**Hand-over after the visit to the clinic group**

They fit artificial limbs in their own workshops and want a right-hand myoelectric forearm and hand, medium adult size, for people who have lost a hand below the elbow. They expect 150 a year. Each clinic sends a scan of the wearer's limb.

**Everyday use**
- Power, tripod, key and hook grips: at least 70 N, 30 N and 15 N in the first three. A grip must hold without drawing on the battery.
- Open to closed in 1.2 s.
- The palm turns under power with 2 kg in the hand, half a turn in 2 s.
- A 16-hour day with 300 grips on one charge.
- No shoulder harness.

**Loads at rest**
- 60 N on the tip of any digit.
- 25 kg hooked over one finger.
- 45 kg in the hook grip, arm hanging.
- A knock on the fingers must not wreck the mechanism. Clinics repair with hand tools.

**Size and mass**
- Hand at most 210 mm from wrist face to middle fingertip, and 100 mm across palm and open fingers.
- Complete arm at most 1,400 g.
- On the first wearer the limb ends 187 mm behind the wrist face. Others leave as much or more.

**Must fit**
- The trade's 50 mm quick-disconnect wrist, since wearers swap to other hands and hooks.
- The clinics' skin electrodes: two per arm, 27 x 18 x 9.5 mm, 7.4 V nominal.
- Their medical charging adapters, 12 to 24 V.

**Surroundings**
Sweat inside the arm every day. For wet work the wearer pulls a glove over the hand.

**Our side**
We have the usual shop of a medical-device maker: machining, sheet metal, welding, casting and moulding suppliers, powder and resin printing, rubber, gear cutting, heat treatment, finishing and board assembly.

## Design

**What the arm has to bear**

- An open middle finger reaches 191 mm from the wrist face, so 60 N on its tip is 60 x 0.191 = 11.5 N m there. With the arm level, 25 kg hooked over its first segment, 118 mm out, makes 245 x 0.118 = 29 N m.
- The hook grip pulls 45 x 9.81 = 441 N through hand, wrist and socket.
- With 2 kg held 35 mm off the forearm's axis, the wrist turns against 2 x 9.81 x 0.035 = 0.69 N m.

**Design decisions**

1. **One motor for each digit.** One motor for all four fingers would need 4 x 4.5 = 18 W. In the same proportions it is 12 x ∛4 = 19 mm thick and 63 mm long, and it still needs a differential so that the fingers can close round an uneven object. With its own drive, each finger simply stops where it touches. The fingers stand 20 mm apart, which takes a 12 mm motor.

2. **The motor lies above its screw.** The knuckles are 85 to 94 mm from the wrist face. Screw and 40 mm motor in line would reach about 100 mm behind the knuckle. Spur gears of 25 and 28 teeth, module 0.4, fold the drive at a centre distance of 10.6 mm.

3. **An M3 screw holds the grip.** Its lead angle is 3.4 degrees and its friction angle about 6.6, so it locks without current. A ball screw would run back and need five brakes. The motor's 7.8 mN m, through 5.6:1 and greased threads, gives about 163 N (22.3 mm/s unloaded). Through the sloping link that is 170 N x 11.8 mm = 2.0 N m. It is a peak at 1.67 A. For long, heat limits a finger to 0.5 A and 0.6 N m, but the screw keeps what the peak has closed.

4. **One drive bends two joints.** A second motor in each finger would add 4 x 24 = 96 g. Instead a 1.5 mm spring-steel link turns the middle joint on average 1.14 degrees for each degree at the knuckle. The fingertip has a fixed bend.

5. **Knocks and overloads have their own paths.**
   - The drive pin sits in a 5 mm slot against a small spring, so a knock folds the finger and it straightens again.
   - The rated tip load puts an estimated 940 N into the drive, while its thrust bearing bears 590 N. Two disc springs under it give 0.15 mm each at 357 N. The screw's wheel then lands on the housing and takes the rest.
   - A brass link with a neck of 1.8 x 2 = 3.6 mm² parts at about 1,340 N. A punch drives out its clevis pin.

6. **The thumb bends by motor and swings by hand.** A sixth drive would add mass and wiring for a movement made only between grips. The wearer pushes the thumb through 68 degrees, and a 6 mm ball under 80 N holds either end. A 10 mm motor inside the thumb gives about 187 N through 8.6 x 28/21 = 11.5:1. At 16:1 it would press harder, but take 60 / 37 = 1.6 s for its full travel. Its bronze link is necked to 2.2 mm² as the thumb's fuse. One rubber gaiter covers the root.

7. **The wrist motor stands beside the axis.** At its own shaft it gives 0.85 / 2.5 = 0.34 N m for long, half of the 0.69 needed, so it can't drive the hand directly. Gears of 14 and 35 teeth multiply by 2.5, and the 12.25 mm offset frees the axis for the hand's plug.
   - The drive is rated at 0.85 N m, with a 1.65 N m peak.
   - A brake holds 5 mN m x 243 x 2.5 = 3.0 N m without current.
   - The coupling slips at 2.6 N m, because 60 N on the open index or little fingertip, square to the palm, turns the hand with 60 x 0.039 = 2.3 N m. That is still below the brake's 3.0, but the gearhead must bear 2.6 / 2.5 = 1.04 N m at rest, more than the 0.9 it gives briefly when running.
   - Two 6804 bearings stand 10 mm apart. The fingertip load gives 60 x 0.228 / 0.010 = 1.4 kN on the front one, against about 2.3 kN static.

8. **The socket grips above the elbow.** A pin lock would need room at the limb's end, but the battery tray ends at 184 mm and the liner starts at 185. So two springy wings carry swells of 5.5 and 3 mm, which, with the limb's own taper, close the liner from 89 mm inside at the condyles to about 78 above them. A 2 mm liner sits in a 1.8 mm shell, thickened to 2.5 round the liner's three screws. The shell is closed beside the strap that joins two of them, since a slot there would reach an estimated 46 of 48 MPa with 60 N on a fingertip.

9. **One pack, two boards.** The electrodes set 7.4 V, and a 1,300 mAh pack fits ahead of the limb. Five stalled digits would draw 4 x 1.67 + 1 = 7.7 A, so the controller caps the current at 6 A, the fuse's size. The wrist board alone reads the electrodes and either turns the wrist or passes their signals to the hand.

10. **Cables follow the turning joints.** Four circuits cross the wrist through a coaxial slip ring, so it turns without end. Each finger motor has eight leads and the thumb's six. The thumb's leads cross its two axes in a 64 mm slack loop inside the gaiter.

**How the pieces are made**

- **First finger segments:** 600 alike a year pay for a mould. Glass-filled nylon, with a slide from each end for the link's tunnel.
- **End segments:** 150 to 300 of each length don't pay for moulds, and sintered PA12 bears 48 MPa where the lugs reach an estimated 46. So they are milled from glass-filled nylon bar, which bears about 90 MPa dry. Pin holes are reamed in jigs.
- **Covers, thumb shells and tip, tray:** 150 of each, sintered in PA12 without moulds. Pin holes are reamed in jigs.
- **Liner, shell, hatch:** different for every wearer, so sintered in PA12 from the scan with all holes. A laminate would need a form for each limb. Vapour polishing seals them against sweat.
- **Chassis, knuckles, drive housings:** milled from 7075. The chassis takes all finger loads to the wrist.
- **Wrist housings, plate, lamination ring:** turned from 6061.
- **Links:** spring steel is laser-cut, then drilled and reamed. The two fuse links are milled, so that their necks are smooth and true to size.
- **Gears:** hobbed. The wrist pair is hardened.
- **Pads, button, gaiter, electrode mounts:** pressed in NBR rubber.
- **Bought:** gear motors, bearings, disc springs, coupling, slip-ring plug, battery, electrodes, switch, jack and screws.

**Order of assembly**

1. Build five drives. Bush, springs, bearing and wheel go on from the screw's tail. Gauge 0.25 to 0.35 mm under each wheel.
2. Pin each finger to its knuckle.
3. Screw the four finger drives to the chassis. Fit middle, ring, index and little finger in that order, so that a straight punch reaches each clevis pin.
4. Build the thumb round its drive, then fit its post and detent.
5. Fit board, collar, wrist plate, coupling, heel cover, palm pad and back cover. Stretch the gaiter over the thumb and bond it.
6. Build the wrist with tray, battery and board. Snap the band over its case screws.
7. Bond the ring into the shell, fit jack, switch, liner and wrist, and close the hatch.
8. Push the hand's coupling into its cup with the power off.

For service, two screws free the hatch. The leads of jack, switch and electrodes are unplugged through the window under it. The wrist then comes out after its locking screw and two set screws.

**Check against the brief**

The changes asked for below are still missing from the model that follows, and hold up its release.

- **Hand size:** met; 191 mm long, about 90 mm over the open fingertips.
- **Mass:** open until the changes below are weighed in. The budget is 1,100 g; the pieces add up to about 1,240 g, to be weighed. The changes must fit into the 160 g left.
- **Grip forces:** to be tested. Estimates are over 80 N power, 37 N tripod and up to 16.5 N key.
- **Closing time:** not shown for the thumb. Unloaded, the four fingers take 22.1 mm / 22.3 mm/s = 1.0 s, and the thumb's full travel 60 / 51.5 = 1.17 s. That is 3% inside the limit, before friction, the gaiter's pull and an emptying pack slow it. The loaded time must be worked out, then measured together with the key grip, which passes narrowly too and would lose by a faster gear.
- **Grip held without current:** met; the screws lock.
- **Turning 2 kg:** met on torque for a load centred up to 0.85 / (2 x 9.81) = 43 mm off the axis. A 70 mm bottle's centre lies about 53.5 mm out and needs 1.05 N m, which the motor gives only briefly; how often it can do so before it overheats has to be worked out. Half a turn takes 180/125 = 1.4 s at the drive's stated speed; with the load, the time is to be tested.
- **60 N on a tip:** missed in two places.
  - By estimate the chassis' thin cheeks yield at a corner. They must be thickened, and the room for that between fingers, drives and covers has to be worked out.
  - Pushed sideways, the thumb's detent lets go at 13 to 20 N. A latch on the thumb alone would gain little: its tip stands about 0.10 m off the axis, so the hand would turn at 2.6 / 0.10 = 26 N. Hand-set thumbs in the trade give way sideways too, but the miss stays open: the clinics must be asked whether a limit named in their instructions will do. If not, the thumb needs a latch, and coupling, brake and gearhead must bear 60 x 0.10 = 6 N m.
  - The rest is to be tested: the end segments also soaked, since damp weakens their nylon, and the shell round the liner's screws. The coupling holds 2.6 N m against the 2.3 of an outer fingertip, but the gearhead's maker has to confirm the 1.04 N m at rest.
- **25 kg on one finger:** with the arm hanging, missed at the elbow, where the wings hold about 50 N against 245; the strap described below must cover this too. Hand and wrist are to be tested. Missed across a level arm: 245 x 0.154 / 0.010 = 3.8 kN overloads the front wrist bearing, and the liner's screw seats would yield. The seats and the shell round them must be reinforced for this load and both bearings be heavier, while battery and limb keep their room. Over the index finger it also turns the hand with 245 x 0.032 = 7.8 N m, three times what the coupling holds. Coupling, brake and gearhead must be made to bear this, or the clinics must be asked to allow less on all but the middle finger, since the ring finger too gives 245 x 0.011 = 2.7 N m.
- **45 kg hook grip:** missed at the elbow by present estimate. The wings hold about 50 N against 441, and the rest would hang on the fit of the limb. A strap above the elbow must keep the wings from springing apart; its pull and the pressure on the skin have to be worked out for 441 N, then tested. Hand and wrist are to be tested; the ring's bond sees only 441 / 1,700 = 0.26 MPa.
- **No harness:** met in layout; the hold is to be tried on each wearer.
- **16 hours, 300 grips:** to be tested. Rest takes 10 mA x 16 h = 160 mAh. Closing and opening at the full 6 A, for a second each, would take 300 x 2 x 6 / 3.6 = 1,000 mAh, which leaves 140 for the wrist.
- **Knocks and repair:** slot, spring and fuse links provide for both; to be tested.
- **Wrist size, electrode size, limb room:** met; the wrist plate measures 50 mm, the mounts are shaped for 27 x 18 x 9.5 mm, and the liner's inside starts at 187 mm.
- **Electrode supply and adapter:** to be tested. A 100 ohm filter carrying 2 mA leaves the electrodes 7.4 - 0.2 = 7.2 V, and less as the pack empties.
- **Sweat and wet work:** missed inside the socket. Polishing seals the socket's nylon against sweat, but the window under the hatch stays open to splashes. So does the gap between liner and shell, which leads from the elbow to battery and board. Both must be sealed, the gap also round the electrodes' leads, and the charger's heat then tested. The hand isn't sealed and relies on the glove.

Two trade-offs remain. Each drive's open stop is rigid, so the controller finds its zero slowly. The nylon liner is also harder on the skin than a soft one.

design.py (build123d, millimetres) builds the pieces and their assembly, and ends with product, the parts list, where each made piece names the folder of its shop programs. Its other words: bodies: what moves as one, the first standing still; joins: how the copies of a body hold; joints: a tree, each at 0 in the pose drawn; stops: copies that meet at the end of a range; loops: pins that close a linkage; couples: gears, screws, belts and cables; followers: pushed along until they touch; springs: their two ends; order: each copy with the way it comes from, and how far; show: about six seconds of the product at work; stands: false if it is held, hung or bolted down; mounted: what a wall, door or bench holds; slings: cloth or cord fast to two bodies; bends: pressed aside as the other moves; carries: the load of its use; yearly: how many are made in a year; spec: the ratings, loads, sizes and flows of such a product; drives: what moves each axis; tools: tool points with their payload; harnesses: wires and cables with their ends, holds and runs, cut to length. Part 1 of 4:

FILE: design.py
"""Below-elbow myoelectric arm: a five-motor right hand, a powered wrist and a forearm socket."""
import functools
import math
from bisect import bisect
from itertools import accumulate

from build123d import *


ADD, CUT, KEEP = Mode.ADD, Mode.SUBTRACT, Mode.INTERSECT
X, Y, Z = Vector(1, 0, 0), Vector(0, 1, 0), Vector(0, 0, 1)
FAR = 120

# ---- Arm frame: x from the hand's base toward the elbow, z out of the back of the hand
AXIS_HEIGHT = 105.7
KNUCKLES = {"index": (-88.5, -30, 5, 5), "middle": (-94, -10, 10.5, 1.5), "ring": (-90, 10, 8, -2.5), "little": (-85, 30, 4, -6.5)}  # x, y, z, fan
FINGER_ROLLS = (5, -3.5, 0, 0)  # about each plunger: index and middle finger come together as they close
SWING_Y, SWING_Z = -15.5, -22.5  # thumb post
THUMB_LEAN, THUMB_SWING = 8, 68
THUMB_X, THUMB_DROP, THUMB_SLOPE = -15, 20, 42
KEY_FLEXION, KEY_HOLLOW = 25, 16.4  # where the swung thumb meets the side of the index finger
KNUCKLE_RANGE, THUMB_RANGE = (-10, 80), (-20, 40)  # from the relaxed pose: 90 and 60 degrees in all
SOCKET_ROLL = -26

# ---- Finger frame: origin on the knuckle axis, the finger points to -x; places are (x, z)
MID_JOINT = (-43, -2)
COUPLER_ROOT, COUPLER_TIP = (-4.5, 5.2), (-3.4, -5.3)  # the second from the middle joint: 1.14 degrees a degree
COUPLER_T, COUPLER_BOW, COUPLER_W = 1.5, (-1.1, 0.8), (3.8, 2.8)  # bow and width under the middle pin and over the knuckle's
DRIVE_PIN, CLEVIS_X = (-13, -8.5), 2.5
SLOT_LENGTH, SLOT_ANGLE = 5, 172
LINK_T, LINK_EYE, LINK_BOSS, LINK_PIP = 2, 2.3, 3.8, (10, 1.6, 4.6)  # the pip: place, diameter, width over both
LINK_WAIST, NECK_R, LINK_NECK, THUMB_LINK_NECK = 2.7, 2.5, (5.1, 1.8), (15, 1.1)  # the necks: place, width
SPRING_D, SPRING_WIRE, SPRING_FITTED, SPRING_ANGLE, SPRING_POCKET = 3.5, 0.3, 8.5, 176, 3.8
KNUCKLE_W, BLADE_W, LUG_W, FORK_SLOT = 8, 6.4, 8.8, 2
PLAY, GLUE_GAP = 0.25, 0.2  # a side, on nylon
PIVOT_D, PIVOT_SEAT, PIN_D, MID_PIN_D, END_PIN_D, DRIVE_PIN_D = 3.5, 6.8, 2, 3.5, 3, 2.5
CLEVIS_PIN_D, CLEVIS_HEAD_D, CLEVIS_PIN_ENDS, PIN_TIGHT = 2.5, 3, (-2.3, 2.4), 0.018  # the ends from the link's middle
PIVOT_BUSH_D, PIVOT_BUSH_LENGTH = 5.5, PIVOT_SEAT - KNUCKLE_W / 2 - 0.1
SLOT_FLOOR = -1
BAR_FRONT, BAR_REAR, BAR_UNDER, LIP_REAR = 5.5, 10, -7, 15
KNUCKLE_SCREW_Z, KNUCKLE_DOWEL_Z, DOWEL_D, DOWEL_DEPTH = 7, -4, 2.5, 3.6
DRAFT, TUNNEL_SLOPE, TUNNEL_END, TUNNEL_W = 0.6, 12, -15, 6  # the first segment is cored along its coupling link
END_LENGTHS = {"long": 32, "medium": 26, "short": 20}  # middle joint to the fixed bend
END_DROOP, TIP_BEND = 14, 22
FIRST_ROWS = [(-49, -6.5, 6.5, -8.5, 4, 4), (-41, -7, 7, -8.5, 4.6, 4), (-33, -6.3, 6.3, -8, 4.8, 3), (-26, -6.6, 6.6, -9.8, 5.6, 3),
              (-18, -7.3, 7.3, -12, 6.4, 3.6), (-10, -7.7, 7.7, -12.4, 6.8, 4.5), (6, -7.7, 7.7, -10, 8, 5)]

# ---- Linear drive, in the finger frame
SCREW_Z, GEAR_MODULE, PINION_TEETH, THUMB_PINION_TEETH, WHEEL_TEETH, GEAR_W, THUMB_PINION_W = -13, 0.4, 25, 21, 28, 3, 2.2
MOTOR_Z, THUMB_MOTOR_Z = (SCREW_Z + GEAR_MODULE * (teeth + WHEEL_TEETH) / 2 for teeth in (PINION_TEETH, THUMB_PINION_TEETH))
HOUSING_FRONT, THUMB_HOUSING_FRONT, BULKHEAD, HOUSING_REAR, HOUSING_BASE = 13, 17, 54, 58.3, -17.5
BARREL_W, BARREL_TOP, HEAD_W, HEAD_X, HEAD_TOP = 9, -8.6, 9.8, 50, 5.6
HOUSING_SCREWS, BOSS_R = ((23.5, 4.8), (41.5, -5)), 1.8  # x, y
PLUNGER_D, CLEVIS_NOSE, PLUNGER_END, NUT_END, LEAD = 6, 2.8, 24.6, 27.6, 0.5  # lengths from the clevis pin
NUT_BORE, NUT_SPIGOT_D, NUT_SPIGOT_PITCH, NUT_SPIGOT, NUT_RELIEF_D = 6.5, 4.5, 0.5, 4.5, 3.85
STROKE, THUMB_STROKE = (-2.3, 19.8), (-4.5, 7.2)
SCREW_D, SCREW_TIP, SCREW_END, SCREW_FLAT = 3, 25, 63.6, 2.5
DISC_SPRING, LANDING_GAP = (8, 3.2, 0.5, 0.7), 0.3  # DIN 2093: outside, bore, thickness, height; the gap lies between wheel and housing
GEAR_X = HOUSING_REAR + LANDING_GAP
THRUST_BEARING = (3, 8, 3.5)  # F3-8M: bore, outside, height
BUSH_THREAD, BUSH_FLANGE, BUSH_RECESS, BUSH_SLOT, COLLAR_ROOM, BUSH_BORE = 7, 0.9, 1.1, 0.4, 4.5, 3.02
MOTOR_D, MOTOR_LENGTH, THUMB_MOTOR_D, THUMB_MOTOR_LENGTH = 12, 40, 10, 36
MOTOR_PILOT, MOTOR_SHAFT, MOTOR_FLAT = 4, 2, 1.6
MOTOR_SCREW_R, MOTOR_SCREW_ANGLE, MOTOR_SCREW_SEAT, HEADS_SLOT = 4, 52, 56.5, 3.3  # two M1.6 in the gearhead's face
RELIEF = 1  # between a fine thread and its shoulder
SEAT_TIGHT, BOND_PLAY = 0.008, 0.024  # on the diameter: an N7 seat, and a seat for retaining compound

# ---- Palm: rows are x, y0, y1, z0, z1, fullness above and below, height of the widest line
PALM_ROWS = [(-96, -42, 42, -18.5, 24.6, (2.9, 5), 4), (-68, -42, 42, -18.5, 24.6, (2.9, 5), 4), (-56, -40.5, 40.5, -19.5, 25.4, (2.9, 4.8), 3),
             (-40, -37.5, 37.5, -21.5, 25.4, (2.8, 4.6), 2), (-26, -33.5, 33.5, -24, 25.2, (2.5, 3.5), 1), (-18, -29, 29, -25, 25, (2.15, 2.4), 0),
             (-11, -25, 25, -25, 25, 2, 0), (1, -25, 25, -25, 25, 2, 0)]
WALL, SEAM = 1.8, 0.15
BASE_D, PLATE_RIM, PLATE_T, SPIGOT_D = 50, 1.5, 4, 45
COLLAR_X, HEEL_X, PARTING_Z = -13, -42, -8
PAD_TOP = ((-100, 2.5), (-63, 1, 20), (HEEL_X, PARTING_Z + 0.5))
PAD_RIBS, HEEL_RIBS, PAD_PITCH, GROOVE_DEPTH = 7, 2, 4.4, 0.7
FLAP_BAND = ((-68, 0.2), (-63.3, 0, 10), (-43.4, -8.1), (-43.4, -10.6), (-63, -2.8, 4), (-66, -2.6, 1), (-66, -10.2), (-68, -10.2))  # sunk along the top and the front of each flap
PAD_TONGUES, TONGUE_R = ((-78.2, -19.2), (-79, -0.2), (-74.6, 18.9)), 1.3  # their tips, between the fingers
BUTTON_X, BUTTON_SIZE, BUTTON_SEAT, BUTTON_PIP = -47, (25, 14), 24, 18.95
COVER_SCREWS, COVER_SEAT = ((-77, -19.3), (-73, 18.8)), 20.5
FLOOR_UNDER, FLOOR_TOP, NECK_TOP, NECK_X, POCKET_R = -15.5, -9.5, -9, -25.5, 4.2
WHEEL_BAY, COLLAR_STEP, STEP_FLOOR = (-34.5, 2), (-12.5, -18.5), -11.5  # inner corners of the rooms for the ring finger's wheel and the collar
HEEL_PADS = ((-38.5, -18), (-38.5, 1), (-22, 9))  # the last two are screwed
PAD_STUDS = ((-68, -18.3), (-58, 0.9), (-62, 18))
POST_X, POST_Y, POST_TOP, BOARD_POST_Y, COUPLING_SCREW = -14, (6.5, 12.5), 11, 8.6, 9.5
BOARD_Z, BOARD_T, BOARD_FRONT, BOARD_REAR, BOARD_STEP = 15.5, 1, -59, -31, -22
BOARD_SCREWS = ((-49.6, -17.5), (-49.6, 16.8), (-9.5, 10.5))
FINGER_PLUGS, THUMB_PLUG, SENSOR_PLUG = (-23.5, -8.5, 8, 23.5), -18.5, -10
REAR_LUG, FRONT_LUG, HUB_R, POST_D = (-8.5, -4.5), (-28.5, -22.5), 4.5, 4
CAM_W, CAM_SQUARE, CAM_FLATS, DIMPLE_D = 6, 7, (9, 5.8), 5
DETENT_BALL, DETENT_SPRING, DETENT_WIRE, DETENT_THREAD, SENSOR_Y, SENSOR_LENGTH = 6, 17.5, 1.2, 8, -9, 8

# ---- Thumb frame: origin on the flexion axis, the thumb points to -x, z out of its back
THUMB_JOINT, THUMB_CRANK, THUMB_GROUND = (-73, 2.5), (-5, -11.5), (-2, 10.5)
THUMB_DRIVE, THUMB_CLEVIS_X = (-69, 7.5), 14.5
THUMB_BLADE, THUMB_LINK_T, SIDE_LINK_Y = 6, 2, 5.3
WINGS, WING_Y, WING_TOP, POCKET_PLAY = (37, 49), 7.5, -11, 0.15  # the drive's thrust lugs
LEAD_NIPS, LEAD_Y, LEAD_Z = (-37, -17), 10, 4.6  # the shell grips the motor's leads here
THUMB_SCREWS, THUMB_SCREW_SEAT = ((-58.5, 4.4), (-41, 11.3)), -2.2
THUMB_R, CUFF_X, CUFF_W, GAITER_WALL = 13.4, -39, 5.5, 1
THUMB_CHIN, THUMB_NAPE = (-58.5, -8.8), (-30.5, 7)  # the shells are open where the side links leave them
THUMB_ROWS = [(-79, -7.7, 7.7, -10, 8.5, 4), (-67, -9.4, 9.4, -11.6, 7.8, 3.4), (-56, -11.2, 11.2, -12, 10, 2.6), (-46, -13, 13, -12.6, 12.8, 2.2),
              (-38, -THUMB_R, THUMB_R, -THUMB_R, THUMB_R, 2), (8, -THUMB_R, THUMB_R, -THUMB_R, THUMB_R, 2)]
TIP_TURN, LINK_PIN_D, CLIP_GROOVE, CLIP_T = 26, 3, 1.9, 0.5  # E-clip DIN 6799
TIP_ROWS = [(-35.5, -4, 4, -0.4, 1.2, 2.6, 0.4), (-34.8, -6, 6, -2.2, 2.8, 3, 0.4), (-32.2, -7.4, 7.4, -4.4, 4.4, 3.2, 0), (-24, -8.2, 8.2, -8, 4.9, (2.6, 3.2), -0.5), (-17, -8.5, 8.5, -10, 4.4, (2.8, 3.2), -2),
            (-10, -8.3, 8.3, -11.2, 4.2, 3.4, -3), (5, -7.7, 7.7, -11.2, 4.6, 4, -3)]  # its nose is wide enough for two fingers
TIP_SEAM = ((-31, 10), (-31, 1, 3), (-27.5, -2.8, 2), (-20.5, -4.4, 2), (-10, -15))  # the rubber runs from the palm side round the nose
# The gaiter's creases fan out from the cuff to the palm. In the swing frame: x, z at the crotch and at the back, half width, fullness, and the swell of the fold before it at crotch and back
CREASES = [((-45.7, -27.8), (-26, -47.4), 15, 2.2, (0.8, 0.6)), ((-42.6, -25), (-22.2, -43.2), 15, 2.3, (0.7, 0.6)), ((-39.8, -22.4), (-17.2, -38.8), 15, 2.4, (0.7, 1.1)),
           ((-37.2, -20), (-11.4, -35.6), 15, 2.5, (0.6, 0.4)), ((-35, -17.6), (-5.4, -31.4), 15.4, 2.9, (0.6, 0.8)), ((-34.8, -14.4), (-3.2, -25.4), 15.6, 2.8, (0.6, 0.5)),
           ((-35.6, -11), (-0.8, -17.6), 15.8, 2.5, (0.8, 1.2)), ((-37.4, -7.6), (-0.4, -12.6), 16, 2.5, (0.9, 1.1)), ((-39.6, -4.2), (-0.4, -7), 16.4, 2.7, (0.9, 1.3)),
           ((-42, -1.2), (-0.8, -1.8), 16.8, 3, (0.9, 1.1))]
GAITER_FOOT = [((-43, 6), (-1, 6), 17.5, 3, 0.5), ((-43, 14), (-2, 14), 15, 3, 3)]  # its skirt on the palm; the last figure shifts it toward +y

# ---- Wrist: stations along the arm
COUPLING_D, COUPLING_CORE, COUPLING_LENGTH, BALL_RING, DOG_R = 36, 34, 17, 11, 14  # quick-disconnect wrist, 50 size
CUP_D, CUP_FRONT, CUP_REAR = 48, 0.5, 21
HOUSING_START, BAND, BAND_D, TUBE_D = 22, (38, 71), 53, 49.9
WRIST_BEARING, BEARING_AT = (20, 23.8, 24.2, 32, 7), (23, 33)  # 6804: bore, inner ring, outer ring's bore, outside, width
NUT_AT, SPINDLE_STEP, NUT_THREAD, WHEEL_AT, WHEEL_SEAT, WHEEL_FLAT, SPINDLE_BORE = 40, 45, 18, 49.5, 12, 11.2, 8
BAND_BEAD, BEAD_HEIGHT, BAND_SLIT = (68.5, 70.5), 0.45, 0.6
WRIST_MODULE, WRIST_PINION, WRIST_WHEEL, WRIST_GEAR_W = 0.5, 14, 35, 6
WRIST_OFFSET = WRIST_MODULE * (WRIST_PINION + WRIST_WHEEL) / 2
MOTOR_WALL, HOUSING_JOINT, MODULE_END, NECK_D, NECK_BORE, NECK_END = (56.5, 61), 63, 87, 44, 41, 114
WRIST_MOTOR_D, WRIST_MOTOR_LENGTH, WRIST_MOTOR_NOSE, WRIST_MOTOR_SCREW, WRIST_SHAFT, WRIST_FLAT = 16, 58, 7, 6.2, 3, 2.5
BRIDGE_AT, BRIDGE_W, BRIDGE_FOOT, BRIDGE_SCREW, BRIDGE_DOWEL, BRIDGE_DOWEL_D, JOURNAL_D = 45.5, 5.5, 8.4, 10.8, 14.5, 2, 4
PLUG_D, PLUG_FLOAT, PLUG_ANGLE, PLUG_SCREW = 7, 0.3, 120, 20
BEARING_RECESS, MOTOR_RECESS = (41, 56, 46.6), (65, 85, 46)  # where the housings' walls are thinned: from, to, diameter
POCKETS, POCKET_D, POCKET_RING = 16, 4.5, 19.4  # drilled to lighten the bearing housing
RING_FRONT, SHELL_FRONT, RING_D, RING_BODY, RING_TAIL, RING_GROOVE = 96, 100, 55, 52, 50, (110, 112)  # lamination ring, 50 size
RING_LIP, RING_END, RING_SLIT, SLIT_ANGLE = 41.6, 115.5, (0.5, 2.5), 120  # the slit: width, depth
LOCK_AT, LOCK_ANGLE, SET_ANGLES, CASE_ANGLES = 105.5, 210, (330, 70), (90, 210, 330)
TRAY_SCREW, LABEL_AT, LABEL_ANGLE = (91.5, 163), 60, 192

# ---- Socket frame: the arm frame rolled until the elbow opening faces -y; angles run from +y toward +z
# The wearer. Liner, shell and hatch are built round these sizes and made once, without tools: the prosthetist takes them anew from each wearer's rectified scan.
LIMB_END = 187  # 187 at least, to clear the battery's tray
LIMB_ROWS = [(199, 29.9, -22.1, 39.9), (213, 31.5, -22.7, 42.6), (227, 34.1, -24.4, 46), (241, 36.5, -26.1, 49), (255, 38.4, -27.9, 51.4), (269, 39.3, -29.2, 52.7),
             (283, 39.5, -29.9, 53.2), (308, 39.8, -35.5, 53.6), (330, 39, -33, 51.5), (355, 37, -27, 49)]  # x, half width, z0, z1
CONDYLE_SWELLS, SWELL_REACH = ((326, 94, 5.5), (320, 272, 3)), (14, 22)  # inside the wings: x, angle, height; along and round
ELECTRODES = ((224, 56, 13, 12), (224, -56, 13, 12))  # where extensors and flexors give the best signal: x, angle, depth under the shell's skin, lean
ELECTRODE_LEADS = (64, 54)  # cut to suit these sites
RIVETS = ((208, 198), (209, 251), (208, 0))  # the liner's screws, clear of the electrodes: x, angle
# trim lines round the elbow: angle, x
SHELL_BRIM = [(0, 268), (28, 273), (50, 288), (72, 304), (98, 313), (117, 308), (132, 286), (142, 263), (149, 244), (157, 228), (169, 220), (190, 218), (214, 219), (235, 225), (243, 244), (251, 266),
              (266, 278), (290, 276), (325, 269)]
LINER_BRIM = [(138, 295), (147, 274), (155, 260), (166, 248), (182, 242), (200, 242), (219, 249), (235, 263), (244, 279), (248, 294), (251, 308), (256, 321), (268, 330), (285, 327), (296, 312),
              (309, 295), (330, 284), (0, 280), (26, 285), (46, 301), (61, 325), (78, 343), (100, 346), (122, 325)]
BRIM_R, BRIM_Z = 40, 11.5  # the cylinder on which the trim lines are laid out

# The socket round the limb: the same for every wearer
SHELL_WALL, SCREW_WALL, SCREW_PAD, LINER_WALL, SEAT_END = 1.8, 2.5, 0.35, 2, 113  # the shell is thicker round the liner's screws, and has a flat pad inside each
STAND_OFFS = (5.9, 5.8, 4.8, 3.7, 2.7, 2.2, 2.2, 2.7, 4.5, 6)  # from the liner out to the shell's skin, at each of the limb's rows
BAY_ROWS = [(84, -28, 28, -28, 28, 2), (100, -28, 28, -28, 28, 2), (116, -29.5, 29.5, -28, 30, 2), (160, -33, 33, -28.6, 38.5, 2)]  # round ring, battery and board
SHELL_WALLS = [*[SHELL_WALL] * len(BAY_ROWS), *[SCREW_WALL] * 4, 2.1, *[SHELL_WALL] * 5]
LINER_FRONT, FLARE, FLARE_LENGTH = LIMB_END - LINER_WALL, 1.6, 7
RIVET_X, RIVET_SEAT = RIVETS[0][0], 0.8
LINER_BOSS_R, LINER_FOOT, LINER_HOLE = 4.1, (8.5, 2.2), 4.1  # the boss spreads to this radius at this depth
STRAP, STRAP_T, SERVICE_WINDOW = (RIVET_X - 6, RIVET_X + 7, -36, 2), 1.2, (122, 174, -15, 17)  # x and z, from and to
HATCH_X, HATCH_GAP, HATCH_WALL, HATCH_CORNER, HATCH_HEM = (94, 188), 2.6, 1.6, (12, 20), (-76, 7)  # the hem: its angle at the front, and how it slants away
HATCH_SCREWS, HATCH_BOSS_R, HATCH_PAD = (116, 180.5), 4.2, 2.4
PORTS_AT, PORT_PITCH, PORT_WALL, INSERT_LENGTH, SOCKET_SCREW = (159, 54), 18, 2.4, 4, 7.2
ELECTRODE_SIZE = (27, 18, 9.5)
MOUNT_DEPTH = LINER_WALL + 0.8  # its flange lies on a raised seat
ELECTRODE_BACK, MOUNT_GRIP, MOUNT_WEB, MOUNT_STEPS = 4.6, 0.1, 0.8, (1.2, 3.6, 4.6, 7)  # from the electrode outward: sleeve, web, window, flange
BATTERY_X, BATTERY_SIZE, TRAY_T = 117.5, (64, 12, 35), 2
WRIST_BOARD_X, WRIST_BOARD_Y, WRIST_BOARD_SIZE, WRIST_BOARD_SCREWS = 151, 6, (58, 34, 1.6), ((-25.5, 13.5), (-25.5, -13.5), (25.5, 0))
WRIST_PLUGS = {"BATTERY": (-11, -8), "CHARGE": (3, -8), "SWITCH": (10.6, -8), "OPEN": (20, -7), "CLOSE": (20.4, 7), "HAND": (-11, 8.6), "MOTOR": (-17.5, 0.2)}

PITCHES = {1.6: 0.35, 2: 0.4, 2.5: 0.45, 3: 0.5, 4: 0.7, 5: 0.8}

ARM = Pos(0, 0, AXIS_HEIGHT)
FINGERS = [Pos(x, y, z) * Rot(0, 0, fan) for x, y, z, fan in KNUCKLES.values()]
ROOTS = [f * Pos(0, 0, SCREW_Z) * Rot(roll, 0, 0) * Pos(0, 0, -SCREW_Z) for f, roll in zip(FINGERS, FINGER_ROLLS)]
SWING = Pos(0, SWING_Y, SWING_Z) * Rot(-THUMB_LEAN, 0, 0)
FLEXION = Pos(THUMB_X, 0, -THUMB_DROP) * Rot(0, -THUMB_SLOPE, 0) * Rot(180, 0, 0)
THUMB = SWING * FLEXION
KEY_GRIP = SWING * Rot(-THUMB_SWING, 0, 0) * FLEXION * Rot(0, -KEY_FLEXION, 0)
SOCKET = Rot(SOCKET_ROLL, 0, 0)
AXIAL = Plane.YZ.location


# ================================================================ sketches and features
def polar(r, angle, centre=(0, 0)):
    return (centre[0] + r * math.cos(math.radians(angle)), centre[1] + r * math.sin(math.radians(angle)))


def plus(a, b):
    return (a[0] + b[0], a[1] + b[1])


def side(point, y=0):
    return Vector(point[0], y, point[1])


def spot(frame, *point):
    return (frame * Pos(*point)).position


def way(frame, direction):
    return spot(frame, direction) - frame.position


def facing(point, direction):
    return Plane(point, z_dir=direction).location


def plan(finger, x, y, *radius):
    """A point of a finger's frame, seen from above in the arm frame."""
    p = spot(FINGERS[finger], x, y, 0)
    return (p.X, p.Y, *radius)


def outline(*corners):
    """A polygon of (x, y) or (x, y, corner radius)."""
    points, edges, ends = [Vector(c[0], c[1]) for c in corners], [], []
    for k, (p, corner) in enumerate(zip(points, corners)):
        if len(corner) == 2:
            ends.append((p, p))
            continue
        u, v = (points[k - 1] - p).normalized(), (points[(k + 1) % len(points)] - p).normalized()
        half, r = math.acos(u.dot(v)) / 2, corner[2]
        ends.append((p + u * (r / math.tan(half)), p + v * (r / math.tan(half))))
        edges.append(Edge.make_three_point_arc(ends[-1][0], p + (u + v).normalized() * (r / math.sin(half) - r), ends[-1][1]))
    edges += [Edge.make_line(ends[k - 1][1], end[0]) for k, end in enumerate(ends) if (ends[k - 1][1] - end[0]).length > 1e-6]
    face = Face(Wire(edges))
    return face if face.normal_at().Z > 0 else -face


def oblong(x0, x1, y0, y1, *radius):
    return outline((x0, y0, *radius), (x1, y0, *radius), (x1, y1, *radius), (x0, y1, *radius))


def disc(centre, r):
    return Pos(*centre) * Face(Wire.make_circle(r))


def slot(a, b, r):
    return Pos(*a) * Rot(0, 0, math.degrees(math.atan2(b[1] - a[1], b[0] - a[0]))) * oblong(-r, math.dist(a, b) + r, -r, r, r)


def upright(sketch, z0, z1, mode=ADD, frame=Pos()):
    """Extrudes a plan (x, y) from z0 to z1."""
    extrude(frame * Pos(0, 0, z0) * sketch, z1 - z0, dir=way(frame, Z), mode=mode)


def across(sketch, y0, y1, mode=ADD, frame=Pos()):
    """Extrudes a side view (x, z) from y0 to y1."""
    upright(sketch, -y1, -y0, mode, frame * Plane.XZ.location)


def centred(sketch, width, mode=ADD, frame=Pos()):
    across(sketch, -width / 2, width / 2, mode, frame)


def flanks(sketch, width, frame=Pos()):
    """Cuts a side view away on both sides, and leaves this width in the middle."""
    across(sketch, width / 2, FAR, CUT, frame)
    across(sketch, -FAR, -width / 2, CUT, frame)


def lengthwise(sketch, x0, x1, mode=ADD, frame=Pos()):
    """Extrudes an end view (y, z) from x0 to x1."""
    upright(sketch, x0, x1, mode, frame * AXIAL)


def turned(*profile, mode=ADD, frame=Pos()):
    """Revolves a profile of (radius, z)."""
    revolve(frame * Plane.XZ.location * outline(*profile), Axis(frame.position, way(frame, Z)), mode=mode)


def hole(at, along, d, depth, **more):
    return {"at": Vector(at), "along": Vector(along), "d": d, "depth": depth, **more}


def reamed(at, along, d, depth):
    return hole(at, along, round(d - 0.2, 1), depth, ream=d)


def tapped(at, along, d, length, pitch=None):
    step = pitch or PITCHES[d]
    return hole(at, along, round(d - step, 2), length + 2 * step, tap=d, tap_depth=length, pitch=step)


def drilled(holes):
    """Cuts holes with their drill points, threads and countersinks."""
    for h in holes:
        r, depth = h.get("ream", h["d"]) / 2, h["depth"]
        wall = [(h["tap"] / 2, 0), (h["tap"] / 2, h["tap_depth"]), (r, h["tap_depth"])] if "tap" in h else [(r, 0)]
        if "countersink" in h:
            wall = [(h["countersink"] / 2, 0), (r, h["countersink"] / 2 - r)]
        turned((0, 0), *wall, (r, depth), (0, depth if "flat" in h else depth + 0.6 * r), mode=CUT, frame=facing(h["at"], h["along"]) * Rot(0, 0, 20))


def toothed(module, teeth, backlash=0.04):
    """An involute gear of 20 degrees, with a tooth on +x."""
    pitch = module * teeth / 2
    base, tip, root = pitch * math.cos(math.radians(20)), pitch + module, pitch - 1.25 * module
    unrolled = lambda r: math.tan(math.acos(base / r)) - math.acos(base / r)
    half = lambda r: math.degrees((math.pi * module / 2 - backlash) / (2 * pitch) + unrolled(pitch) - unrolled(r))
    edges, step = [], 360 / teeth
    for k in range(teeth):
        at = lambda r, s, turn=k * step: polar(r, turn + s * half(max(r, base)))
        for s in (-1, 1):
            edges += [Edge.make_line(at(root, s), at(base, s)), Edge.make_three_point_arc(at(base, s), at(pitch, s), at(tip, s))]
        edges += [Edge.make_three_point_arc(at(tip, -1), at(tip, 0), at(tip, 1)), Edge.make_line(at(root, 1), at(root, -1, (k + 1) * step))]
    return Face(Wire(edges))


# ================================================================ sculpted bodies
def rib(x, y0, y1, z0, z1, above, below, mid):
    """The outline across x: 2 is an ellipse, 3 full, 6 nearly square."""
    y, half, edges = (y0 + y1) / 2, (y1 - y0) / 2, []
    for high, power in ((z1 - mid, above), (z0 - mid, below)):
        turns = [k * math.pi / 200 for k in range(201)]
        reach = [(abs(math.cos(t)) ** power + abs(math.sin(t)) ** power) ** (-1 / power) for t in turns]
        fine = [(x, y + half * r * math.cos(t), mid + high * r * math.sin(t)) for t, r in zip(turns, reach)]
        run = [0, *accumulate(map(math.dist, fine, fine[1:]))]
        spots = [(bisect(run, s := run[-1] * k / 12) - 1, s) for k in range(1, 12)]
        points = [fine[0], *([a + (b - a) * (s - run[i]) / (run[i + 1] - run[i]) for a, b in zip(fine[i], fine[i + 1])] for i, s in spots), fine[-1]]
        ways = [Z * math.copysign(run[-1] / 12, high) * s for s in (1, -1)]
        edges.append(Edge.make_spline([Vector(*p) for p in points], ways, parameters=list(range(13)), scale=False))
    return Wire(edges)


def faired(rows, wall=0.0, dome=0, count=20):
    """Rows at even steps on curves that never overshoot the given ones, set in by wall; dome rounds the first end."""
    rows = [(r[0], r[1] + wall, r[2] - wall, r[3] + wall, r[4] - wall, *(r[5] if isinstance(r[5], tuple) else (r[5], r[5])), r[6] if len(r) > 6 else (r[3] + r[4]) / 2) for r in rows]
    if dome:
        x, y0, y1, z0, z1, above, below, mid = rows[0]
        y = (y0 + y1) / 2
        rows[:1] = [(x + wall + (dome - wall) * (1 - math.sqrt(1 - f * f)), y + (y0 - y) * f, y + (y1 - y) * f, mid + (z0 - mid) * f, mid + (z1 - mid) * f, above, below, mid)
                    for f in (0.15, 0.3, 0.45, 0.6, 0.75, 0.9)]
    steps = [math.hypot(b[0] - a[0], max(abs(v - u) for u, v in zip(a[1:5], b[1:5]))) for a, b in zip(rows, rows[1:])]
    rates = [[(v - u) / h for u, v in zip(a, b)] for a, b, h in zip(rows, rows[1:], steps)]
    slopes = [rates[0], *([2 * p * q / (p + q) if p * q > 0 else 0 for p, q in zip(a, b)] for a, b in zip(rates, rates[1:])), rates[-1]]
    out = []
    for i in range(count):
        s, k = i * sum(steps) / (count - 1), 0
        while k < len(steps) - 1 and s > steps[k]:
            s, k = s - steps[k], k + 1
        t, h = s / steps[k], steps[k]
        out.append([(1 + 2 * t) * (1 - t) ** 2 * a + t * (1 - t) ** 2 * h * p + t * t * (3 - 2 * t) * b + t * t * (t - 1) * h * q for a, b, p, q in zip(rows[k], rows[k + 1], slopes[k], slopes[k + 1])])
    return out


def body(rows, wall=0.0, dome=0, count=20):
    return Solid.make_loft([rib(*r) for r in faired(rows, wall, dome, count)])


@functools.cache
def palm(wall=0.0):
    with BuildPart() as skin:
        add(body(PALM_ROWS, wall, count=26))
        lengthwise(disc((0, 0), KEY_HOLLOW + 0.7 * wall), -60, 1, CUT, KEY_GRIP)  # room for the folded gaiter in the key grip
    return skin.part


def grown(row, by):
    x, y0, y1, z0, z1, fullness = row
    return (x, y0 - by, y1 + by, z0 - by, z1 + by, fullness)


LINER_ROWS = [grown((x, -half, half, z0, z1, 2), LINER_WALL) for x, half, z0, z1 in LIMB_ROWS]
SOCKET_ROWS = [*BAY_ROWS, *map(grown, LINER_ROWS, STAND_OFFS)]


@functools.cache
def forearm(wall=0.0):
    return body(SOCKET_ROWS, wall)


@functools.cache
def socket_row(x):
    return min(faired(SOCKET_ROWS, count=1000), key=lambda r: abs(r[0] - x))


def on_socket(x, angle, out=0.0):
    """A frame on the socket's skin, z outward and x toward the elbow."""
    _, y0, y1, z0, z1, *_ = socket_row(x)
    c, s = polar(1, angle)
    return Plane((x, y1 * c, (z0 + z1) / 2 + (z1 - z0) / 2 * s), X, (0, c, s)).offset(out).location


def square_to_socket(x, angle, out=0.0):
    """The same, leaning with the socket's taper."""
    ahead, at, astern = (on_socket(x + step, angle).position for step in (-5, 0, 5))
    round_it = on_socket(x, angle + 1).position - on_socket(x, angle - 1).position
    return Plane(at, astern - ahead, round_it.cross(astern - ahead)).offset(out).location


def radial(z, angle, r):
    """A frame on a round piece, z outward."""
    return Plane((*polar(r, angle), z), Z, (*polar(1, angle), 0)).location


def inward(frame):
    return frame.position, way(frame, -Z)


# ================================================================ fingers
def cross_hole(point, d, width=22):
    return reamed(side(point, -width / 2), Y, d, width)


SPRING_START = math.sqrt(LINK_EYE ** 2 + (LINK_T / 2) ** 2 - (SPRING_D / 2 - SPRING_WIRE) ** 2)  # the link's eye sits in the spring's bore
SPRING_SEAT = facing(side(polar(SPRING_START, SPRING_ANGLE, DRIVE_PIN)), side(polar(1, SPRING_ANGLE)))
FIRST_HOLES = [cross_hole((0, 0), PIVOT_BUSH_D), cross_hole(MID_JOINT, MID_PIN_D), hole(SPRING_SEAT.position, way(SPRING_SEAT, Z), SPRING_POCKET, SPRING_FITTED, flat=True)]
END_HOLES = [cross_hole((0, 0), MID_PIN_D + 0.05), cross_hole(COUPLER_TIP, END_PIN_D)]
KNUCKLE_HOLES = [cross_hole((0, 0), PIVOT_D, 12), cross_hole(COUPLER_ROOT, PIN_D, 12), tapped((BAR_FRONT, 0, KNUCKLE_SCREW_Z), -X, 3, 4.3),
                 reamed((BAR_FRONT, 0, KNUCKLE_DOWEL_Z), -X, DOWEL_D, DOWEL_DEPTH + 0.6)]


def prong(tip, at, width, *radius):
    """The plan of a core that is so wide at x = at, and narrows by its draft toward its tip."""
    root = at + math.copysign(60, at - tip)
    small, large = (width / 2 + s * abs(x - at) * math.tan(math.radians(DRAFT)) for s, x in ((-1, tip), (1, root)))
    return outline((tip, -small, *radius), (root, -large), (root, large), (tip, small, *radius))


@functools.cache
def first_outside():
    x, z = MID_JOINT
    with BuildPart() as outside:
        extrude(Plane.XZ * outline((4.6, -4.7, 4.4), (4.6, 5, 4.4), (-5, 4, 6), (-14, 4, 2), (-16, 9), (x + 4, 9), (x + 4, z + 4.4), (x - 4.4, z + 4.4, 4.3), (x - 4.4, z - 4.4, 4.3),
                                   (x + 5, z - 4.4, 6), (-26, -14), (-12, -14), (-9, -9, 3), (-7, -4.8, 3)), 9, both=True, taper=DRAFT)
        add(body(FIRST_ROWS), mode=KEEP)
        # the drive pin's slot lets a knock fold the finger against the spring
        extrude(Plane.XZ * slot(DRIVE_PIN, polar(SLOT_LENGTH, SLOT_ANGLE, DRIVE_PIN), DRIVE_PIN_D / 2 + 0.12), 9, both=True, taper=-DRAFT, mode=CUT)
        flanks(disc((x + 6.5, z - 0.5), 1.3), 12.4)
    return outside.part


@functools.cache
def first_rooms():
    """What opens toward the knuckle, and what opens toward the end segment."""
    x, z = MID_JOINT
    with BuildPart() as rear:
        upright(prong(-8.4, 0, KNUCKLE_W + 2 * PLAY, 1), -50, 50)
        upright(prong(-16.5, -13, 7.2, 3.5), -3, 50)
        upright(prong(-20.5, DRIVE_PIN[0], LINK_BOSS + 2 * PLAY), -50, 0)
    with BuildPart() as front:
        centred(outline((TUNNEL_END, 5.1), (x + 4, 0.5), (x + 4, -10.8), (-25, -5.4), (TUNNEL_END, -3)), FAR)  # tunnel of the coupling link
        upright(prong(0, TUNNEL_END, TUNNEL_W), -50, 50, KEEP)
        upright(prong(x + 5.4, x, LUG_W + 2 * PLAY), -50, 50)
        upright(prong(x + 13.5, x, LUG_W + 2 * PLAY, 4), -50, z + 1.5)
    return rear.part, front.part


def make_first_segment():
    with BuildPart() as segment:
        add(first_outside())
        for room in first_rooms():
            add(room, mode=CUT)
        drilled(FIRST_HOLES)
    return segment.part


def bend_frame(length):
    """Stands in the end segment's fixed bend, halfway between its two directions."""
    return Pos(side(polar(length, 180 + END_DROOP))) * Rot(0, -END_DROOP - TIP_BEND / 2, 0)


@functools.cache
def end_body(length):
    fall = math.tan(math.radians(TIP_BEND / 2))
    stations = [(-23, 5.3, 4.6, 18), (-15, 5.8, 5.1, 15), (-8, 6.1, 5.5, 9.5), (-3, 6, 5.2, 2), (0, 5.9, 5.2, -1), (4, 6.1, 5.5, 4.5), (11, 6.3, 5.7, 11), (length + 7, 6.7, 6.3, length + 5)]
    return body([(x, -w, w, -drop * fall - h, -drop * fall + h, 2.4 if x < 0 else 2.9) for x, w, h, drop in stations], dome=5, count=32)


PAD_SEAT = Rot(0, -TIP_BEND / 2, 0) * Pos(-4, 0, -1.2)


def end_segment(length):
    with BuildPart() as segment:
        add(bend_frame(length) * end_body(length))
        centred(oblong(-30, 0, -10, 0), FAR, CUT, bend_frame(length) * PAD_SEAT)
        centred(outline((-2.4, 12), (0.2, 4.9), (-4.8, 4.9, 4.6), (-4.8, -1.5), (-12.5, -12), (20, -12), (20, 12)), FAR, CUT)
        # twin lugs
        centred(outline((4.2, 4.7, 4.2), (-8, 3.3), (-13, -6), (-2.4, -9.7, 3.7), (1.3, -4.8), (4.2, -3, 3.4)), LUG_W)
        centred(outline((8, 3), (-3, 1), (-8, -2, 1.5), (-8, -12), (8, -12)), FORK_SLOT, CUT)
        drilled(END_HOLES)
    return segment.part


def make_long_end_segment():
    return end_segment(END_LENGTHS["long"])


def make_medium_end_segment():
    return end_segment(END_LENGTHS["medium"])


def make_short_end_segment():
    return end_segment(END_LENGTHS["short"])


def make_finger_pad():
    with BuildPart() as pad:
        add(PAD_SEAT.inverse() * end_body(END_LENGTHS["medium"]))
        centred(oblong(-30, 0, -10, 0), FAR, KEEP)
    return pad.part


def make_knuckle():
    with BuildPart() as knuckle:
        centred(outline((BAR_FRONT, -6.5), (BAR_FRONT, 11), (1, 10.6, 8), (-7.6, 7.4, 2.3), (-7, 2.9, 2), (-4.4, 0.5, 3.2), (-4.4, -4.4, 3), (1, -6.5, 3)), KNUCKLE_W)
        flanks(outline((10, 3.4), (-3.6, 3.4, 3.3), (-3.6, -10), (-15, -10), (-15, 15), (10, 15)), BLADE_W)
        centred(oblong(-15, SLOT_FLOOR, -15, 15), FORK_SLOT, CUT)
        drilled(KNUCKLE_HOLES)
    return knuckle.part


COUPLER_LENGTH = math.dist(COUPLER_ROOT, plus(MID_JOINT, COUPLER_TIP))
WEAK_LENGTH = math.dist(DRIVE_PIN, (CLEVIS_X, SCREW_Z))
THUMB_PIN = plus(THUMB_JOINT, THUMB_CRANK)
THUMB_CLEVIS = plus(THUMB_DRIVE, (THUMB_CLEVIS_X, SCREW_Z))
THUMB_LINK_LENGTH = math.dist(THUMB_PIN, THUMB_CLEVIS)
SIDE_LINK_LENGTH = math.dist(THUMB_PIN, THUMB_GROUND)


def link_holes(length, first, second):
    return [reamed((x, 0, 3), -Z, d, 6) for x, d in ((0, first), (length, second))]


COUPLER_HOLES = link_holes(COUPLER_LENGTH, END_PIN_D + 0.05, PIN_D + 0.05)
WEAK_HOLES = link_holes(WEAK_LENGTH, DRIVE_PIN_D, CLEVIS_PIN_D)
THUMB_LINK_HOLES, SIDE_LINK_HOLES = link_holes(THUMB_LINK_LENGTH, LINK_PIN_D, CLEVIS_PIN_D), link_holes(SIDE_LINK_LENGTH, LINK_PIN_D, LINK_PIN_D)


def flat_link(length, holes, thickness, eye, half, bow=()):
    """Two eyes and a shank, which passes through the points of bow: x, y and width."""
    with BuildPart() as link:
        shank = outline((0, -half), *((x, y - w / 2, 8) for x, y, w in bow), (length, -half), (length, half), *((x, y + w / 2, 8) for x, y, w in bow[::-1]), (0, half))
        for sketch in (shank, disc((0, 0), eye), disc((length, 0), eye)):
            upright(sketch, -thickness / 2, thickness / 2)
        drilled(holes)
    return link.part


def make_coupling_link():
    """When the open finger is pushed back, the link's wide end lands on the middle pin and stops the joint short of dead centre."""
    return flat_link(COUPLER_LENGTH, COUPLER_HOLES, COUPLER_T, 2.4, COUPLER_W[1] / 2, list(zip((7, COUPLER_LENGTH - 7), COUPLER_BOW, COUPLER_W)))

def necked(at, width):
    """Narrows a link between two smooth hollows, on its line of pull."""
    for s in (1, -1):
        upright(disc((at, s * (width / 2 + NECK_R)), NECK_R), -5, 5, CUT)


def make_thumb_link():
    """The thumb's weak link. Its neck of 2.2 mm2 parts at about 1,230 N, or 97 to 115 N on the pad: more than four fingers press, and less than side links, pins and shells bear."""
    with BuildPart() as link:
        add(flat_link(THUMB_LINK_LENGTH, THUMB_LINK_HOLES, THUMB_LINK_T, 2.6, 1.3))
        necked(*THUMB_LINK_NECK)
    return link.part


def make_side_link():
    """The pair buckles at 1,650 N, and carries 1,100 when the thumb's link parts."""
    return flat_link(SIDE_LINK_LENGTH, SIDE_LINK_HOLES, THUMB_LINK_T, 2.4, 2)


def make_weak_link():
    at, pip, width = LINK_PIP
    with BuildPart() as link:
        end, waist = WEAK_LENGTH + LINK_EYE, LINK_WAIST / 2
        top = [(end, LINK_EYE, LINK_EYE - 0.01), (end - 3.2, LINK_EYE, 2), (end - 5, waist, 2), (2.8, waist, 2), (0.9, LINK_EYE, 2), (-LINK_EYE, LINK_EYE, LINK_EYE - 0.01)]
        upright(outline(*top, *((x, -y, r) for x, y, r in top[::-1])), -LINK_BOSS / 2, LINK_BOSS / 2)
        for tongue in (oblong(-5, 7, -5, 5), oblong(end - 6.2, 25, -5, 5)):
            upright(tongue, LINK_T / 2, 5, CUT)
            upright(tongue, -5, -LINK_T / 2, CUT)
        upright(disc((at, 0), pip / 2), -width / 2, width / 2)
        necked(*LINK_NECK)
        drilled(WEAK_HOLES)
    return link.part


def tube(outside, inside, length):
    with BuildPart() as ring:
        turned((inside / 2, 0), (outside / 2, 0), (outside / 2, length), (inside / 2, length))
    return ring.part


def make_return_spring():
    return tube(SPRING_D, SPRING_D - 2 * SPRING_WIRE, SPRING_FITTED)


def make_pivot_bush():
    """Spreads the pivot's load in the nylon cheek."""
    r, bore, end = PIVOT_BUSH_D / 2 + 0.025, PIVOT_D / 2, PIVOT_BUSH_LENGTH
    with BuildPart() as bush:
        turned((bore, 0), (r, 0), (r, end - 0.3), (r - 0.2, end), (bore, end))
    return bush.part


PIVOT_THREAD = tapped((0, 0, 2 * PIVOT_SEAT), -Z, 2.5, 6)


def make_pivot_pin():
    r, length = PIVOT_D / 2 - 0.02, 2 * PIVOT_SEAT
    with BuildPart() as pin:
        turned((0, -1.1), (2.5, -1.1), (2.5, 0), (r, 0), (r, length - 0.3), (r - 0.2, length), (0, length))
        drilled([PIVOT_THREAD])
    return pin.part


# ================================================================ linear drive
BUSH_X, THRUST_X = CLEVIS_X + STROKE[1] + NUT_END, GEAR_X - THRUST_BEARING[2]
BUSH_END = THRUST_X - 2 * DISC_SPRING[3]
BUSH_SEAT, THRUST_SEAT_D = BUSH_END - BUSH_FLANGE, THRUST_BEARING[1] + 0.06
OPEN_STOP, THUMB_OPEN_STOP = CLEVIS_X + STROKE[0] + PLUNGER_END, THUMB_CLEVIS_X + THUMB_STROKE[0] + PLUNGER_END
HOUSING_HOLES = [tapped((x, y, HOUSING_BASE), Z, 2, 10) for x, y in HOUSING_SCREWS]
MOTOR_SCREWS = [polar(s * MOTOR_SCREW_R, MOTOR_SCREW_ANGLE) for s in (1, -1)]
MOTOR_THREADS = [tapped((*p, 0), -Z, 1.6, 3.2) for p in MOTOR_SCREWS]


def drive_holes(motor_z):
    """The plunger's bore, the thread of the screw's bush, the seat of the motor's pilot and the holes of its screws."""
    return [reamed((HOUSING_REAR, 0, SCREW_Z), -X, PLUNGER_D, HOUSING_REAR - HOUSING_FRONT + 2), tapped((BUSH_SEAT, 0, SCREW_Z), -X, BUSH_THREAD, 3.8, 0.5),
            reamed((HOUSING_REAR, 0, motor_z), -X, MOTOR_PILOT, 6), *(hole((HOUSING_REAR, y, motor_z + z), -X, 1.7, 5) for y, z in MOTOR_SCREWS)]


def mouth(front):
    """The lead-in where the clevis enters the plunger's bore."""
    return hole((front, 0, SCREW_Z), X, PLUNGER_D - 0.2, 1, countersink=PLUNGER_D + 1)


def head_plan(more=0.0):
    return [(HEAD_X - 2, BARREL_W / 2 + more, 4), (HEAD_X, HEAD_W / 2 + more, 2), (HOUSING_REAR + more, HEAD_W / 2 + more)]


def both_sides(edge):
    return outline(*edge, *((x, -y, *r) for x, y, *r in edge[::-1]))


def barrel_plan():
    half, edge = BARREL_W / 2, []
    for (x, y), s in zip(HOUSING_SCREWS, (1, -1)):
        top = abs(y) + BOSS_R
        flank = [(HOUSING_FRONT, half), (x - 4.4, half, 3.2), (x - 1.6, top, 2), (x + 1.6, top, 2), (x + 4.4, half, 3.2), *head_plan()]
        edge += [(u, s * v, *r) for u, v, *r in flank[::s]]
    return outline(*edge)


def winged_plan(more=0.0):
    half, head, top, front, rear = BARREL_W / 2 + more, HEAD_W / 2 + more, WING_Y + more, WINGS[0] - more, WINGS[1] + more
    return both_sides([(THUMB_HOUSING_FRONT - 2 * more, half), (front, half, 1.6), (front, top), (rear, top), (rear, head, 1.6), (HOUSING_REAR + more, head)])


def drive_bores(motor_z, front, stop):
    """The nut's head runs in the wider bore, and meets its shoulder when the digit is open. The heads of the motor's screws lie in a slot under the pinion."""
    lengthwise(disc((0, SCREW_Z), THRUST_SEAT_D / 2), BUSH_SEAT, HOUSING_REAR, CUT)
    lengthwise(Pos(0, motor_z) * slot(*MOTOR_SCREWS, HEADS_SLOT / 2), MOTOR_SCREW_SEAT, HOUSING_REAR, CUT)
    drilled([hole((HOUSING_REAR, 0, SCREW_Z), -X, NUT_BORE, HOUSING_REAR - stop, flat=True), *drive_holes(motor_z), mouth(front)])


def make_drive_housing():
    with BuildPart() as housing:
        upright(barrel_plan(), HOUSING_BASE, MOTOR_Z + HEAD_TOP)
        centred(oblong(0, BULKHEAD, BARREL_TOP, 10), FAR, CUT)
        drive_bores(MOTOR_Z, HOUSING_FRONT, OPEN_STOP)
        drilled(HOUSING_HOLES)
    return housing.part


def make_thumb_drive_housing():
    """Its square wings take the thrust into the two shells without wedging them apart."""
    with BuildPart() as housing:
        upright(both_sides([(THUMB_HOUSING_FRONT, BARREL_W / 2), *head_plan()]), HOUSING_BASE, THUMB_MOTOR_Z + HEAD_TOP)
        centred(oblong(0, BULKHEAD, BARREL_TOP, 10), FAR, CUT)
        upright(winged_plan(), HOUSING_BASE, WING_TOP)
        drive_bores(THUMB_MOTOR_Z, THUMB_HOUSING_FRONT, THUMB_OPEN_STOP)
    return housing.part


PLUNGER_HOLES = [reamed((-4, 0, 0), X, CLEVIS_HEAD_D, 4.2), reamed((0, 0, 0), X, CLEVIS_PIN_D + 0.05, 4)]
PLUNGER_BORES = [tapped((0, 0, PLUNGER_END), -Z, NUT_SPIGOT_D, NUT_SPIGOT + 1, NUT_SPIGOT_PITCH), hole((0, 0, PLUNGER_END), -Z, 3.2, PLUNGER_END - SCREW_TIP + CLEVIS_X + STROKE[1])]
CLEVIS_SLOT, CLEVIS_DEPTH = LINK_T + 0.1, 3.5


def make_plunger():
    """The screw's room ends behind the clevis pin, which bears in solid cheeks; the origin is on that pin."""
    r, nose = PLUNGER_D / 2 - 0.03, -CLEVIS_NOSE
    with BuildPart() as plunger:
        turned((0, nose), (r - 0.4, nose), (r, nose + 0.4), (r, PLUNGER_END), (0, PLUNGER_END))
        upright(oblong(-CLEVIS_SLOT / 2, CLEVIS_SLOT / 2, -5, 5), nose, CLEVIS_DEPTH, CUT)
        drilled([*PLUNGER_BORES, *PLUNGER_HOLES])
    return plunger.part


CLEVIS_PIN_ROUNDS = ((CLEVIS_HEAD_D - 0.03, CLEVIS_PIN_ENDS[0], -LINK_T / 2), (CLEVIS_PIN_D + PIN_TIGHT, -LINK_T / 2, CLEVIS_PIN_ENDS[1]))  # diameter, from, to


def make_clevis_pin():
    """Pressed into the link up to its shoulder, which leaves both ends 0.4 inside the plunger's bore; a punch drives it out from the other side."""
    (head, start, shoulder), (shank, _, end) = CLEVIS_PIN_ROUNDS
    with BuildPart() as pin:
        turned((0, start), (head / 2 - 0.2, start), (head / 2, start + 0.2), (head / 2, shoulder), (shank / 2, shoulder), (shank / 2, end - 0.3), (shank / 2 - 0.2, end), (0, end))
    return pin.part


def make_drive_nut():
    """Screwed into the plunger up to its head, which is the stop at both ends of the stroke."""
    r, spigot, relief, bore, front = NUT_BORE / 2 - 0.04, NUT_SPIGOT_D / 2, NUT_RELIEF_D / 2, SCREW_D / 2, PLUNGER_END - NUT_SPIGOT
    with BuildPart() as nut:
        turned((bore, front), (spigot - 0.3, front), (spigot, front + 0.3), (spigot, PLUNGER_END - RELIEF), (relief, PLUNGER_END - RELIEF), (relief, PLUNGER_END), (r, PLUNGER_END), (r, NUT_END), (bore, NUT_END))
        upright(oblong(-0.5, 0.5, -5, 5), NUT_END - BUSH_SLOT, NUT_END, CUT)  # for the driver
    return nut.part


SCREW_COLLAR = (BUSH_X + LANDING_GAP + 0.1, BUSH_X + BUSH_RECESS - 0.05)
THREAD_END, TAIL_THREAD, RELIEF_D = SCREW_COLLAR[0] - RELIEF, GEAR_X + GEAR_W, 2.3


def make_lead_screw():
    """M3, which locks itself. Bush, thrust bearing and wheel go on from the tail, whose nut takes the grip's pull and sets the end float; the collar takes a push."""
    r, relief, (front, rear) = SCREW_D / 2 - 0.01, RELIEF_D / 2, SCREW_COLLAR
    with BuildPart() as screw:
        turned((0, SCREW_TIP), (relief, SCREW_TIP), (r, SCREW_TIP + 0.35), (r, THREAD_END), (relief, THREAD_END), (relief, front), (2.1, front), (2.1, rear), (r, rear),
               (r, TAIL_THREAD - 0.8), (relief, TAIL_THREAD - 0.8), (relief, TAIL_THREAD), (r, TAIL_THREAD), (r, SCREW_END - 0.3), (relief, SCREW_END), (0, SCREW_END))
        shaft_flat(SCREW_D, SCREW_FLAT, GEAR_X - 0.2, SCREW_END)
    return screw.part


def make_screw_bush():
    """Closes the barrel, guides the screw and backs the disc springs. The nut meets its fixed rim, not the turning collar, so that it can't jam there."""
    r, flange, bore, floor = BUSH_THREAD / 2, THRUST_BEARING[1] / 2, BUSH_BORE / 2, BUSH_X + BUSH_RECESS
    with BuildPart() as bush:
        turned((COLLAR_ROOM / 2, BUSH_X), (r - 0.35, BUSH_X), (r, BUSH_X + 0.35), (r, BUSH_SEAT - RELIEF), (r - 0.35, BUSH_SEAT - RELIEF), (r - 0.35, BUSH_SEAT), (flange, BUSH_SEAT), (flange, BUSH_END),
               (bore, BUSH_END), (bore, floor), (COLLAR_ROOM / 2, floor))
        upright(oblong(-0.5, 0.5, -5, 5), BUSH_END - BUSH_SLOT, BUSH_END, CUT)  # for the driver
    return bush.part


def make_disc_spring():
    """Two lie bore to bore under each thrust bearing. At 360 N they have given 0.3 and the wheel lands on the housing, which takes all further pull; flat, they would pass 465 N of the bearing's 590."""
    outside, bore, t, height = DISC_SPRING
    r, hub = outside / 2, bore / 2
    with BuildPart() as spring:
        turned((hub, 0), (hub + 0.2, 0), (r, height - t), (r, height), (r - 0.2, height), (hub, t))
    return spring.part


def thrust_rings(bore, outside, height):
    """The housing washer, and the shaft washer with the cage."""
    return tube(outside, bore + 0.2, 1), Pos(0, 0, 1) * tube(outside - 0.2, bore, height - 1)


def gear(module, teeth, width, bore):
    with BuildPart() as wheel:
        upright(toothed(module, teeth), 0, width)
        upright(bore, 0, width, CUT)
    return wheel.part


def flatted(d, across_flat):
    return (disc((0, 0), d / 2) - oblong(across_flat - d / 2, d, -d, d)).face()


def shaft_flat(d, across_flat, z0, z1):
    upright(oblong(across_flat - (d + BOND_PLAY) / 2, d, -d, d), z0, z1, CUT)


def gearhead_shaft(d, across_flat, length, flat_from, flat_to):
    with BuildPart() as shaft:
        upright(disc((0, 0), (d - BOND_PLAY) / 2), 0, length)
        shaft_flat(d, across_flat, flat_from, flat_to)
    return shaft.part


def make_screw_wheel():
    return gear(GEAR_MODULE, WHEEL_TEETH, GEAR_W, flatted(SCREW_D, SCREW_FLAT))


def make_motor_pinion():
    return gear(GEAR_MODULE, PINION_TEETH, GEAR_W, flatted(MOTOR_SHAFT, MOTOR_FLAT))


def make_thumb_pinion():
    return gear(GEAR_MODULE, THUMB_PINION_TEETH, THUMB_PINION_W, flatted(MOTOR_SHAFT, MOTOR_FLAT))


def digit_motor(d, length):
    """Gearhead, motor and encoder; its plain pilot stands on z = 0. It slides in without turning, and its two screws clock the leads."""
    r, pilot = d / 2, MOTOR_PILOT / 2 - 0.01
    with BuildPart() as motor:
        turned((0, -length), (r - 0.4, -length), (r, 0.4 - length), (r, 0), (pilot, 0), (pilot, 1.9), (pilot - 0.3, 2.2), (1.04, 2.2), (1.04, -3), (0, -3))
        drilled(MOTOR_THREADS)
    return motor.part


def make_finger_motor():
    return digit_motor(MOTOR_D, MOTOR_LENGTH)


def make_thumb_motor():
    return digit_motor(THUMB_MOTOR_D, THUMB_MOTOR_LENGTH)


def make_digit_motor_shaft():
    return gearhead_shaft(MOTOR_SHAFT, MOTOR_FLAT, 10.5, 10.5 - GEAR_W, 10.5)


# ================================================================ palm
def knuckle_line(x, r=0.0):
    """The stepped line across the palm at this x of each finger, from the thumb side over; r rounds its hollow corners."""
    front, rear = ((r,), ()) if r and x < BAR_REAR else ((), (r,) if r else ())
    return [plan(0, x, -18), plan(0, x, 8.4, *front), plan(1, x, -5.6, *rear), plan(1, x, 5.6, *rear), plan(2, x, -8.4, *front), plan(2, x, 5.6, *rear), plan(3, x, -8.4, *front), plan(3, x, 18)]


def behind(line):
    return outline(*line, (20, line[-1][1]), (20, line[0][1]))


CHEEK_TOP = 8
HUB = (FRONT_LUG[1] + 0.1, REAR_LUG[0] - 0.1)
DETENT_X = HUB[0] + CAM_W / 2
DETENT_AT, SENSOR_AT = (DETENT_X, SWING_Y), (DETENT_X, SENSOR_Y)
PILLARS = (*COVER_SCREWS, *BOARD_SCREWS[:2])
COUPLING_SCREWS = [(a * COUPLING_SCREW, b * COUPLING_SCREW) for a in (-1, 1) for b in (-1, 0.7)]
